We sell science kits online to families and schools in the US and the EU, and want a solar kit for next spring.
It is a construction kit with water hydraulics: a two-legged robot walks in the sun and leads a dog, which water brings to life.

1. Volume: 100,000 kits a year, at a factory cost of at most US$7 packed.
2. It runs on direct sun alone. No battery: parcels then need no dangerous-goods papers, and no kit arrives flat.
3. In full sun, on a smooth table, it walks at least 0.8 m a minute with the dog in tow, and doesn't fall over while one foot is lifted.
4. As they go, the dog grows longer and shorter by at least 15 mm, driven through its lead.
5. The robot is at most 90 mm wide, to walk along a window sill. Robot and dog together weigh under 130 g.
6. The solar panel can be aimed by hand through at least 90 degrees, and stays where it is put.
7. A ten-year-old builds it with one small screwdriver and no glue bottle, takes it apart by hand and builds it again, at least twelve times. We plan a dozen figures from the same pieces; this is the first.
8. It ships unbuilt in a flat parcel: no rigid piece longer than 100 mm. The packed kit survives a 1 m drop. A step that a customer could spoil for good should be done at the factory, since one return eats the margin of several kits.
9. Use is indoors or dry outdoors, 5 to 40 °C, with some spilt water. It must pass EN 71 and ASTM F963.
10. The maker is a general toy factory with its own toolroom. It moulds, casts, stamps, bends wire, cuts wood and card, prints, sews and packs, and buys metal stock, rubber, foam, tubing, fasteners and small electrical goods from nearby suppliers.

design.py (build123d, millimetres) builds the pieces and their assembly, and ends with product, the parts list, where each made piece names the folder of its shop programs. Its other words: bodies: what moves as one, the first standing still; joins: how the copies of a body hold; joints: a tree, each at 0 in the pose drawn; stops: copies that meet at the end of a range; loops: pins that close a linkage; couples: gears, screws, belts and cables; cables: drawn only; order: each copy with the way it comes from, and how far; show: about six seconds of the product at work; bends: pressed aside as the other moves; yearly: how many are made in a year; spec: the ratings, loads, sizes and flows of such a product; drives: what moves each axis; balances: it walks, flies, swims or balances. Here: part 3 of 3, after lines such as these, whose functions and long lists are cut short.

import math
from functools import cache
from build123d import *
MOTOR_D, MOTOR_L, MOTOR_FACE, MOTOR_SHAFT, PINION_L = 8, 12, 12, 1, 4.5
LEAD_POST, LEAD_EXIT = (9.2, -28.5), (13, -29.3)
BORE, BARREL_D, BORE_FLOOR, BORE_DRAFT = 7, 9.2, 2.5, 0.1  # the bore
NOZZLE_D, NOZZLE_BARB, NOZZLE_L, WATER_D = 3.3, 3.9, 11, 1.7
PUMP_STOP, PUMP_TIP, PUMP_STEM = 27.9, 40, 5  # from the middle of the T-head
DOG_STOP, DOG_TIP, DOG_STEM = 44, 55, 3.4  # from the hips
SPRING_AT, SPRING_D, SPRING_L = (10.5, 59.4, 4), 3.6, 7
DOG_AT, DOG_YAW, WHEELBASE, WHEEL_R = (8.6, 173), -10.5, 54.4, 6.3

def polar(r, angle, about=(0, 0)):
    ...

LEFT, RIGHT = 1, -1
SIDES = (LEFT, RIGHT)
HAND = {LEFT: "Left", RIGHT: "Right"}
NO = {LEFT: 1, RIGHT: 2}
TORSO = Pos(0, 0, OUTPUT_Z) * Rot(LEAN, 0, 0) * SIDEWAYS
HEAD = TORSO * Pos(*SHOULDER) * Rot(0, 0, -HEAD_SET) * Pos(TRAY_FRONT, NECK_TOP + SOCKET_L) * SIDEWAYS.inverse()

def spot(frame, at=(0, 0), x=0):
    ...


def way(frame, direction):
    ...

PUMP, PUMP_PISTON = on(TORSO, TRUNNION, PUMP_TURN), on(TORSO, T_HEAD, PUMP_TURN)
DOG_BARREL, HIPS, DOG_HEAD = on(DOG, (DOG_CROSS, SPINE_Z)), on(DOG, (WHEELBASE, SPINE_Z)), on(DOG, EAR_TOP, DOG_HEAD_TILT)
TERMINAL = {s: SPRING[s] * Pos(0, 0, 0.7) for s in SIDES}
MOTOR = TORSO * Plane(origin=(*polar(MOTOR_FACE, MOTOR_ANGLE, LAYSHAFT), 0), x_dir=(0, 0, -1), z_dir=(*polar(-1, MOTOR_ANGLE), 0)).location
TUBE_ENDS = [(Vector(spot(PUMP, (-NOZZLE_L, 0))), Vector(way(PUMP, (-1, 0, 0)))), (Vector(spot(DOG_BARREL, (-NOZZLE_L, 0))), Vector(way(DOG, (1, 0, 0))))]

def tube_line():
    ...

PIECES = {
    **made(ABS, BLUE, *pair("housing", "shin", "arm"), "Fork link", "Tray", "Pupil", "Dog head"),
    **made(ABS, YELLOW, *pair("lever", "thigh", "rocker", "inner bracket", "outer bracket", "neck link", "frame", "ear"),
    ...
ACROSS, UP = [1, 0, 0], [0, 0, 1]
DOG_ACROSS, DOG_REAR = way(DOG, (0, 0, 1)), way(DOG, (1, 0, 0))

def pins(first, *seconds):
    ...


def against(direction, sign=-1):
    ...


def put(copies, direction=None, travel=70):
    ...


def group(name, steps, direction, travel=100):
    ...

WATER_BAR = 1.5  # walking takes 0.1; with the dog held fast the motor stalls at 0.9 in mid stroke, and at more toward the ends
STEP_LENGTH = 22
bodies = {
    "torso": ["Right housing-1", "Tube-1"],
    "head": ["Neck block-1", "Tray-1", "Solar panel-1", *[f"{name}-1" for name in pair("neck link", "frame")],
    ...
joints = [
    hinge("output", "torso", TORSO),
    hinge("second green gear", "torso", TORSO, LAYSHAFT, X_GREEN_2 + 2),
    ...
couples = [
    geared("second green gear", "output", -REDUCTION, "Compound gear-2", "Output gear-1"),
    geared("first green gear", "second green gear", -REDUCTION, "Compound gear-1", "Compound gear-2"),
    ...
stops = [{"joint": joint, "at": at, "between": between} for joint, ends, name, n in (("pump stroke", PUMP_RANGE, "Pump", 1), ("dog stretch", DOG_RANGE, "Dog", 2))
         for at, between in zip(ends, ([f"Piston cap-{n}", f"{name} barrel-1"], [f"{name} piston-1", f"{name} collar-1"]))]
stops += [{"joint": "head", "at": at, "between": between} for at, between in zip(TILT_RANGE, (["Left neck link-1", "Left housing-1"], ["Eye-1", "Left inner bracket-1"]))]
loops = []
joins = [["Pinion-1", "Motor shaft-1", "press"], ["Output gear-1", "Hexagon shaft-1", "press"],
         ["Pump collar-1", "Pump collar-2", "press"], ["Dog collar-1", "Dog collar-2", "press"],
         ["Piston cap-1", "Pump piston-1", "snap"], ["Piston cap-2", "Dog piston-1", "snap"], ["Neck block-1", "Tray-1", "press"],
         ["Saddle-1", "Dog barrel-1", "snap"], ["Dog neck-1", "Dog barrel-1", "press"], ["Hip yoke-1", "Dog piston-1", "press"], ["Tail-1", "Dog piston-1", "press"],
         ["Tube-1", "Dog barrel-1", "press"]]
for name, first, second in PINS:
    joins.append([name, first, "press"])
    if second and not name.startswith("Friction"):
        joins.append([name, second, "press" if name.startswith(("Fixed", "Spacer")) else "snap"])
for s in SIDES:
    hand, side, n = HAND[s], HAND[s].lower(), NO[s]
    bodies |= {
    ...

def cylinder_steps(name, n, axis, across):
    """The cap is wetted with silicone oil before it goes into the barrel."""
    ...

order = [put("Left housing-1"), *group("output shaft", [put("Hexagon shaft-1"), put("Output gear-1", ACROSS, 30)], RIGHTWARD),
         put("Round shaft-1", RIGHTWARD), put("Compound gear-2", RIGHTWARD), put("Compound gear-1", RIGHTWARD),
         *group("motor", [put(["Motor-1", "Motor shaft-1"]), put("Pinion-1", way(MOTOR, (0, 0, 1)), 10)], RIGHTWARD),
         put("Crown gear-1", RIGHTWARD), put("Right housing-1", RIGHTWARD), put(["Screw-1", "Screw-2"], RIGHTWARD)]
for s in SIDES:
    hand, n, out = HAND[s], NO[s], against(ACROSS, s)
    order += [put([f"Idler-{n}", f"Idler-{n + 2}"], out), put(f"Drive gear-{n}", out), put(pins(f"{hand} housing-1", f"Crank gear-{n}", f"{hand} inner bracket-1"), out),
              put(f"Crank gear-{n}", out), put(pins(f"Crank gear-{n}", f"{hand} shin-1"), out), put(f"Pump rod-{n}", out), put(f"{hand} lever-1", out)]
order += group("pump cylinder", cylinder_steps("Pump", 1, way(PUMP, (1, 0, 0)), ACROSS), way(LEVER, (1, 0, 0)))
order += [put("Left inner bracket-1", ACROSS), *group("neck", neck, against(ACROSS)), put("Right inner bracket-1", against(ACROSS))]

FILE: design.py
for s in SIDES:
    hand, side, n, out = HAND[s], HAND[s].lower(), NO[s], against(ACROSS, s)
    rocker, shin, thigh, fork, toe = f"{hand} rocker-1", f"{hand} shin-1", f"{hand} thigh-1", f"Fork link-{n}", f"Flat link-{n}"
    order += [put(pins(f"{hand} inner bracket-1", f"{hand} outer bracket-1"), out), put(f"{hand} outer bracket-1", out), put(f"Shoulder pin-{n}", out),
              *group(f"{side} rocker link", [put(rocker), put(pins(rocker, f"{hand} housing-1"), against(out)), put(pins(rocker, thigh, fork), out)], out),
              *group(f"{side} leg links", [put(f"Foot-{n}"), put([f"Front blade-{n}", f"Rear blade-{n}", *pins(f"Foot-{n}", toe)], against(out)), put(toe, against(out)),
                                           *group(f"{side} upper leg", [put(shin), put(pins(shin, thigh, f"Foot-{n}"), out), put(thigh, out)], against(out))], out),
              put(fork, out), put(f"Slot pin-{n}", out), put(f"{hand} arm-1", out)]
# The factory sticks the panel into its tray; the kit holds them as one
panel_tray = [put("Tray-1"), put(["Pad-1", "Pad-2"], UP), put(["Solar panel-1", "Terminal spring-1", "Terminal spring-2"], UP)]
head = [*panel_tray, put(["Left frame-1", "Right frame-1"], UP)]
for n in NO.values():
    head += group(f"eye {n}", [put(f"Eye clip-{n}"), *[put(f"{name}-{n}", [0, -1, 0], 20) for name in ("Eye", "Pupil", "Eyelid")]], against(UP), 40)
order += [*group("head", head, UP, 40), put(["Ring terminal-1", "Ring terminal-2"], UP, 20)]
dog = [*cylinder_steps("Dog", 2, DOG_REAR, DOG_ACROSS), put(["Saddle-1", "Hip yoke-1", "Tail-1"], UP), put("Dog neck-1", UP), put("Right ear-1", against(DOG_ACROSS)),
       *group("dog's head", [put("Dog head-1"), put(pins("Dog head-1", "Right ear-1", None), against(DOG_ACROSS)), put("Spacer pin-1", DOG_ACROSS)], DOG_ACROSS),
       put("Left ear-1", DOG_ACROSS)]
for s in SIDES:
    n, out = NO[s], against(DOG_ACROSS, s)
    fore, hind, wheels = f"Fork link-{n + 2}", f"Flat link-{n + 2}", [f"Wheel-{n}", f"Wheel-{n + 2}"]
    dog += [put(pins(f"{HAND[s]} ear-1", fore), out), put([fore, hind], out), put(pins(fore, *wheels) + pins(hind, *wheels), out), put(wheels, out)]
# Both cylinders and the tube are filled with water first, and the tube is bent to go on one nozzle after the other
order += [*group("dog", dog, UP), put("Tube-1", against(DOG_REAR), 10)]


def lead(side, finish, x):
    """From a solder tag, once round the post, out through the housing, twice round for the head's slack, and up to a ring terminal"""
    def coil(centre, r, start, quarters, z0, z1):
        turns = [start + math.copysign(90 * k, quarters) for k in range(abs(quarters) + 1)]
        return [(TORSO, (*polar(r, a, centre), z0 + (z1 - z0) * k / abs(quarters)), (*polar(1, a + math.copysign(90, quarters)), 0)) for k, a in enumerate(turns)]

    torso = [(MOTOR, (0, side * 1.8, -MOTOR_L - 1), (0, 0, -1)), *coil(LEAD_POST, 1.6, 180, 5, side * 2.4, side * 0.6),
             (TORSO, (LEAD_EXIT[0] - 1, LEAD_EXIT[1], side * 0.5), (1, 0, 0)), (TORSO, (LEAD_EXIT[0] + 1, LEAD_EXIT[1], side * 0.5), (1, 0, 0)),
             *coil((21, -16), 5.5, -45, 8, x + 3.4, x + 1), (TORSO, (33, -8, x), (1, 0.6, 0)), (TORSO, (45, 8, x), (0.3, 1, 0)), (TORSO, (50, 26, side * 8), (0.3, 1, side * 0.2))]
    head = [(HEAD, (side * SPRING_AT[0], 71, -7), (0, 0.3, 1)), (TERMINAL[side], (0, 10, 0), (0, -1, 0))]
    return {"d": 0.9, "finish": finish, "through": [[body, list((frame * Pos(*p)).position), way(frame, d)]
                                                    for body, points in (("torso", torso), ("head", head)) for frame, p, d in points]}


# Supply: one rail, the solar panel, 2 V and 0.125 A in full sun. Its only load is the motor, by the red (plus) and the black lead:
# 0.1 A at its rated load, and stalled no more than the panel gives. There is no driver, switch, fuse or sensor: shade or an unhooked lead stops it.
cables = [lead(RIGHT, "red plastic", -7.8), lead(LEFT, "black plastic", -6.4),
          {"d": 1, "finish": "clear", "through": [
              ["pump stroke", spot(PUMP_PISTON, (-PUMP_TIP, 0)), way(PUMP, (-1, 0, 0))], ["pump", *map(list, TUBE_ENDS[0])],
              *[["torso" if k < 6 else "dog", list(tube_line() @ (k / 6)), list(tube_line() % (k / 6))] for k in range(1, 7)],
              ["dog stretch", spot(HIPS, (-DOG_TIP, 0)), DOG_REAR]]}]

product = {
    "name": "Solar and hydraulic robot kit: walker with dog", "yearly": 100000, "pieces": PIECES,
    "bodies": bodies, "joins": joins, "joints": joints, "stops": stops, "loops": loops, "couples": couples, "cables": cables, "order": order,
    # 7,000 rpm and 0.15 mN m at 0.1 A, through 296 : 1, with a third lost in the greased meshes and journals; the peak is all that the panel's current gives.
    # Both caps (0.3 N each, at 10.7 mm a radian) ask 0.007 N m; lifting the body and the pivots 0.008 more, or 0.013 if the pivots run dry.
    "drives": [{"joint": "output", "by": ["Motor-1", "Motor shaft-1"], "rated": 0.029, "peak": 0.039, "speed": 140}],
    # the tube is pushed over the pump's barb just as over the dog's, and swings with it
    "bends": [["Tube-1", "Pump barrel-1"]],
    "balances": True,
    "show": [{"move": {"head": 25}, "seconds": 0.6},
             {"move": {"output": 720, **{joint["name"]: math.degrees(4 * STEP_LENGTH / WHEEL_R) for joint in joints if joint["name"].endswith("wheel")}}, "seconds": 5.2, "steady": True},
             {"move": {"head": 0}, "seconds": 0.6}],
    "spec": {"grams": 115, "volts": 2, "watts": 0.2,
             "loads": [{"in": f"{name} barrel-1", "bar": WATER_BAR} for name in ("Pump", "Dog")],
             "flows": [{"of": "water", "bar": WATER_BAR, "in": spot(PUMP, (BORE_FLOOR + 2, 0)), "out": spot(DOG_BARREL, (BORE_FLOOR + 2, 0)), "bore": WATER_D - 0.2}]},
}
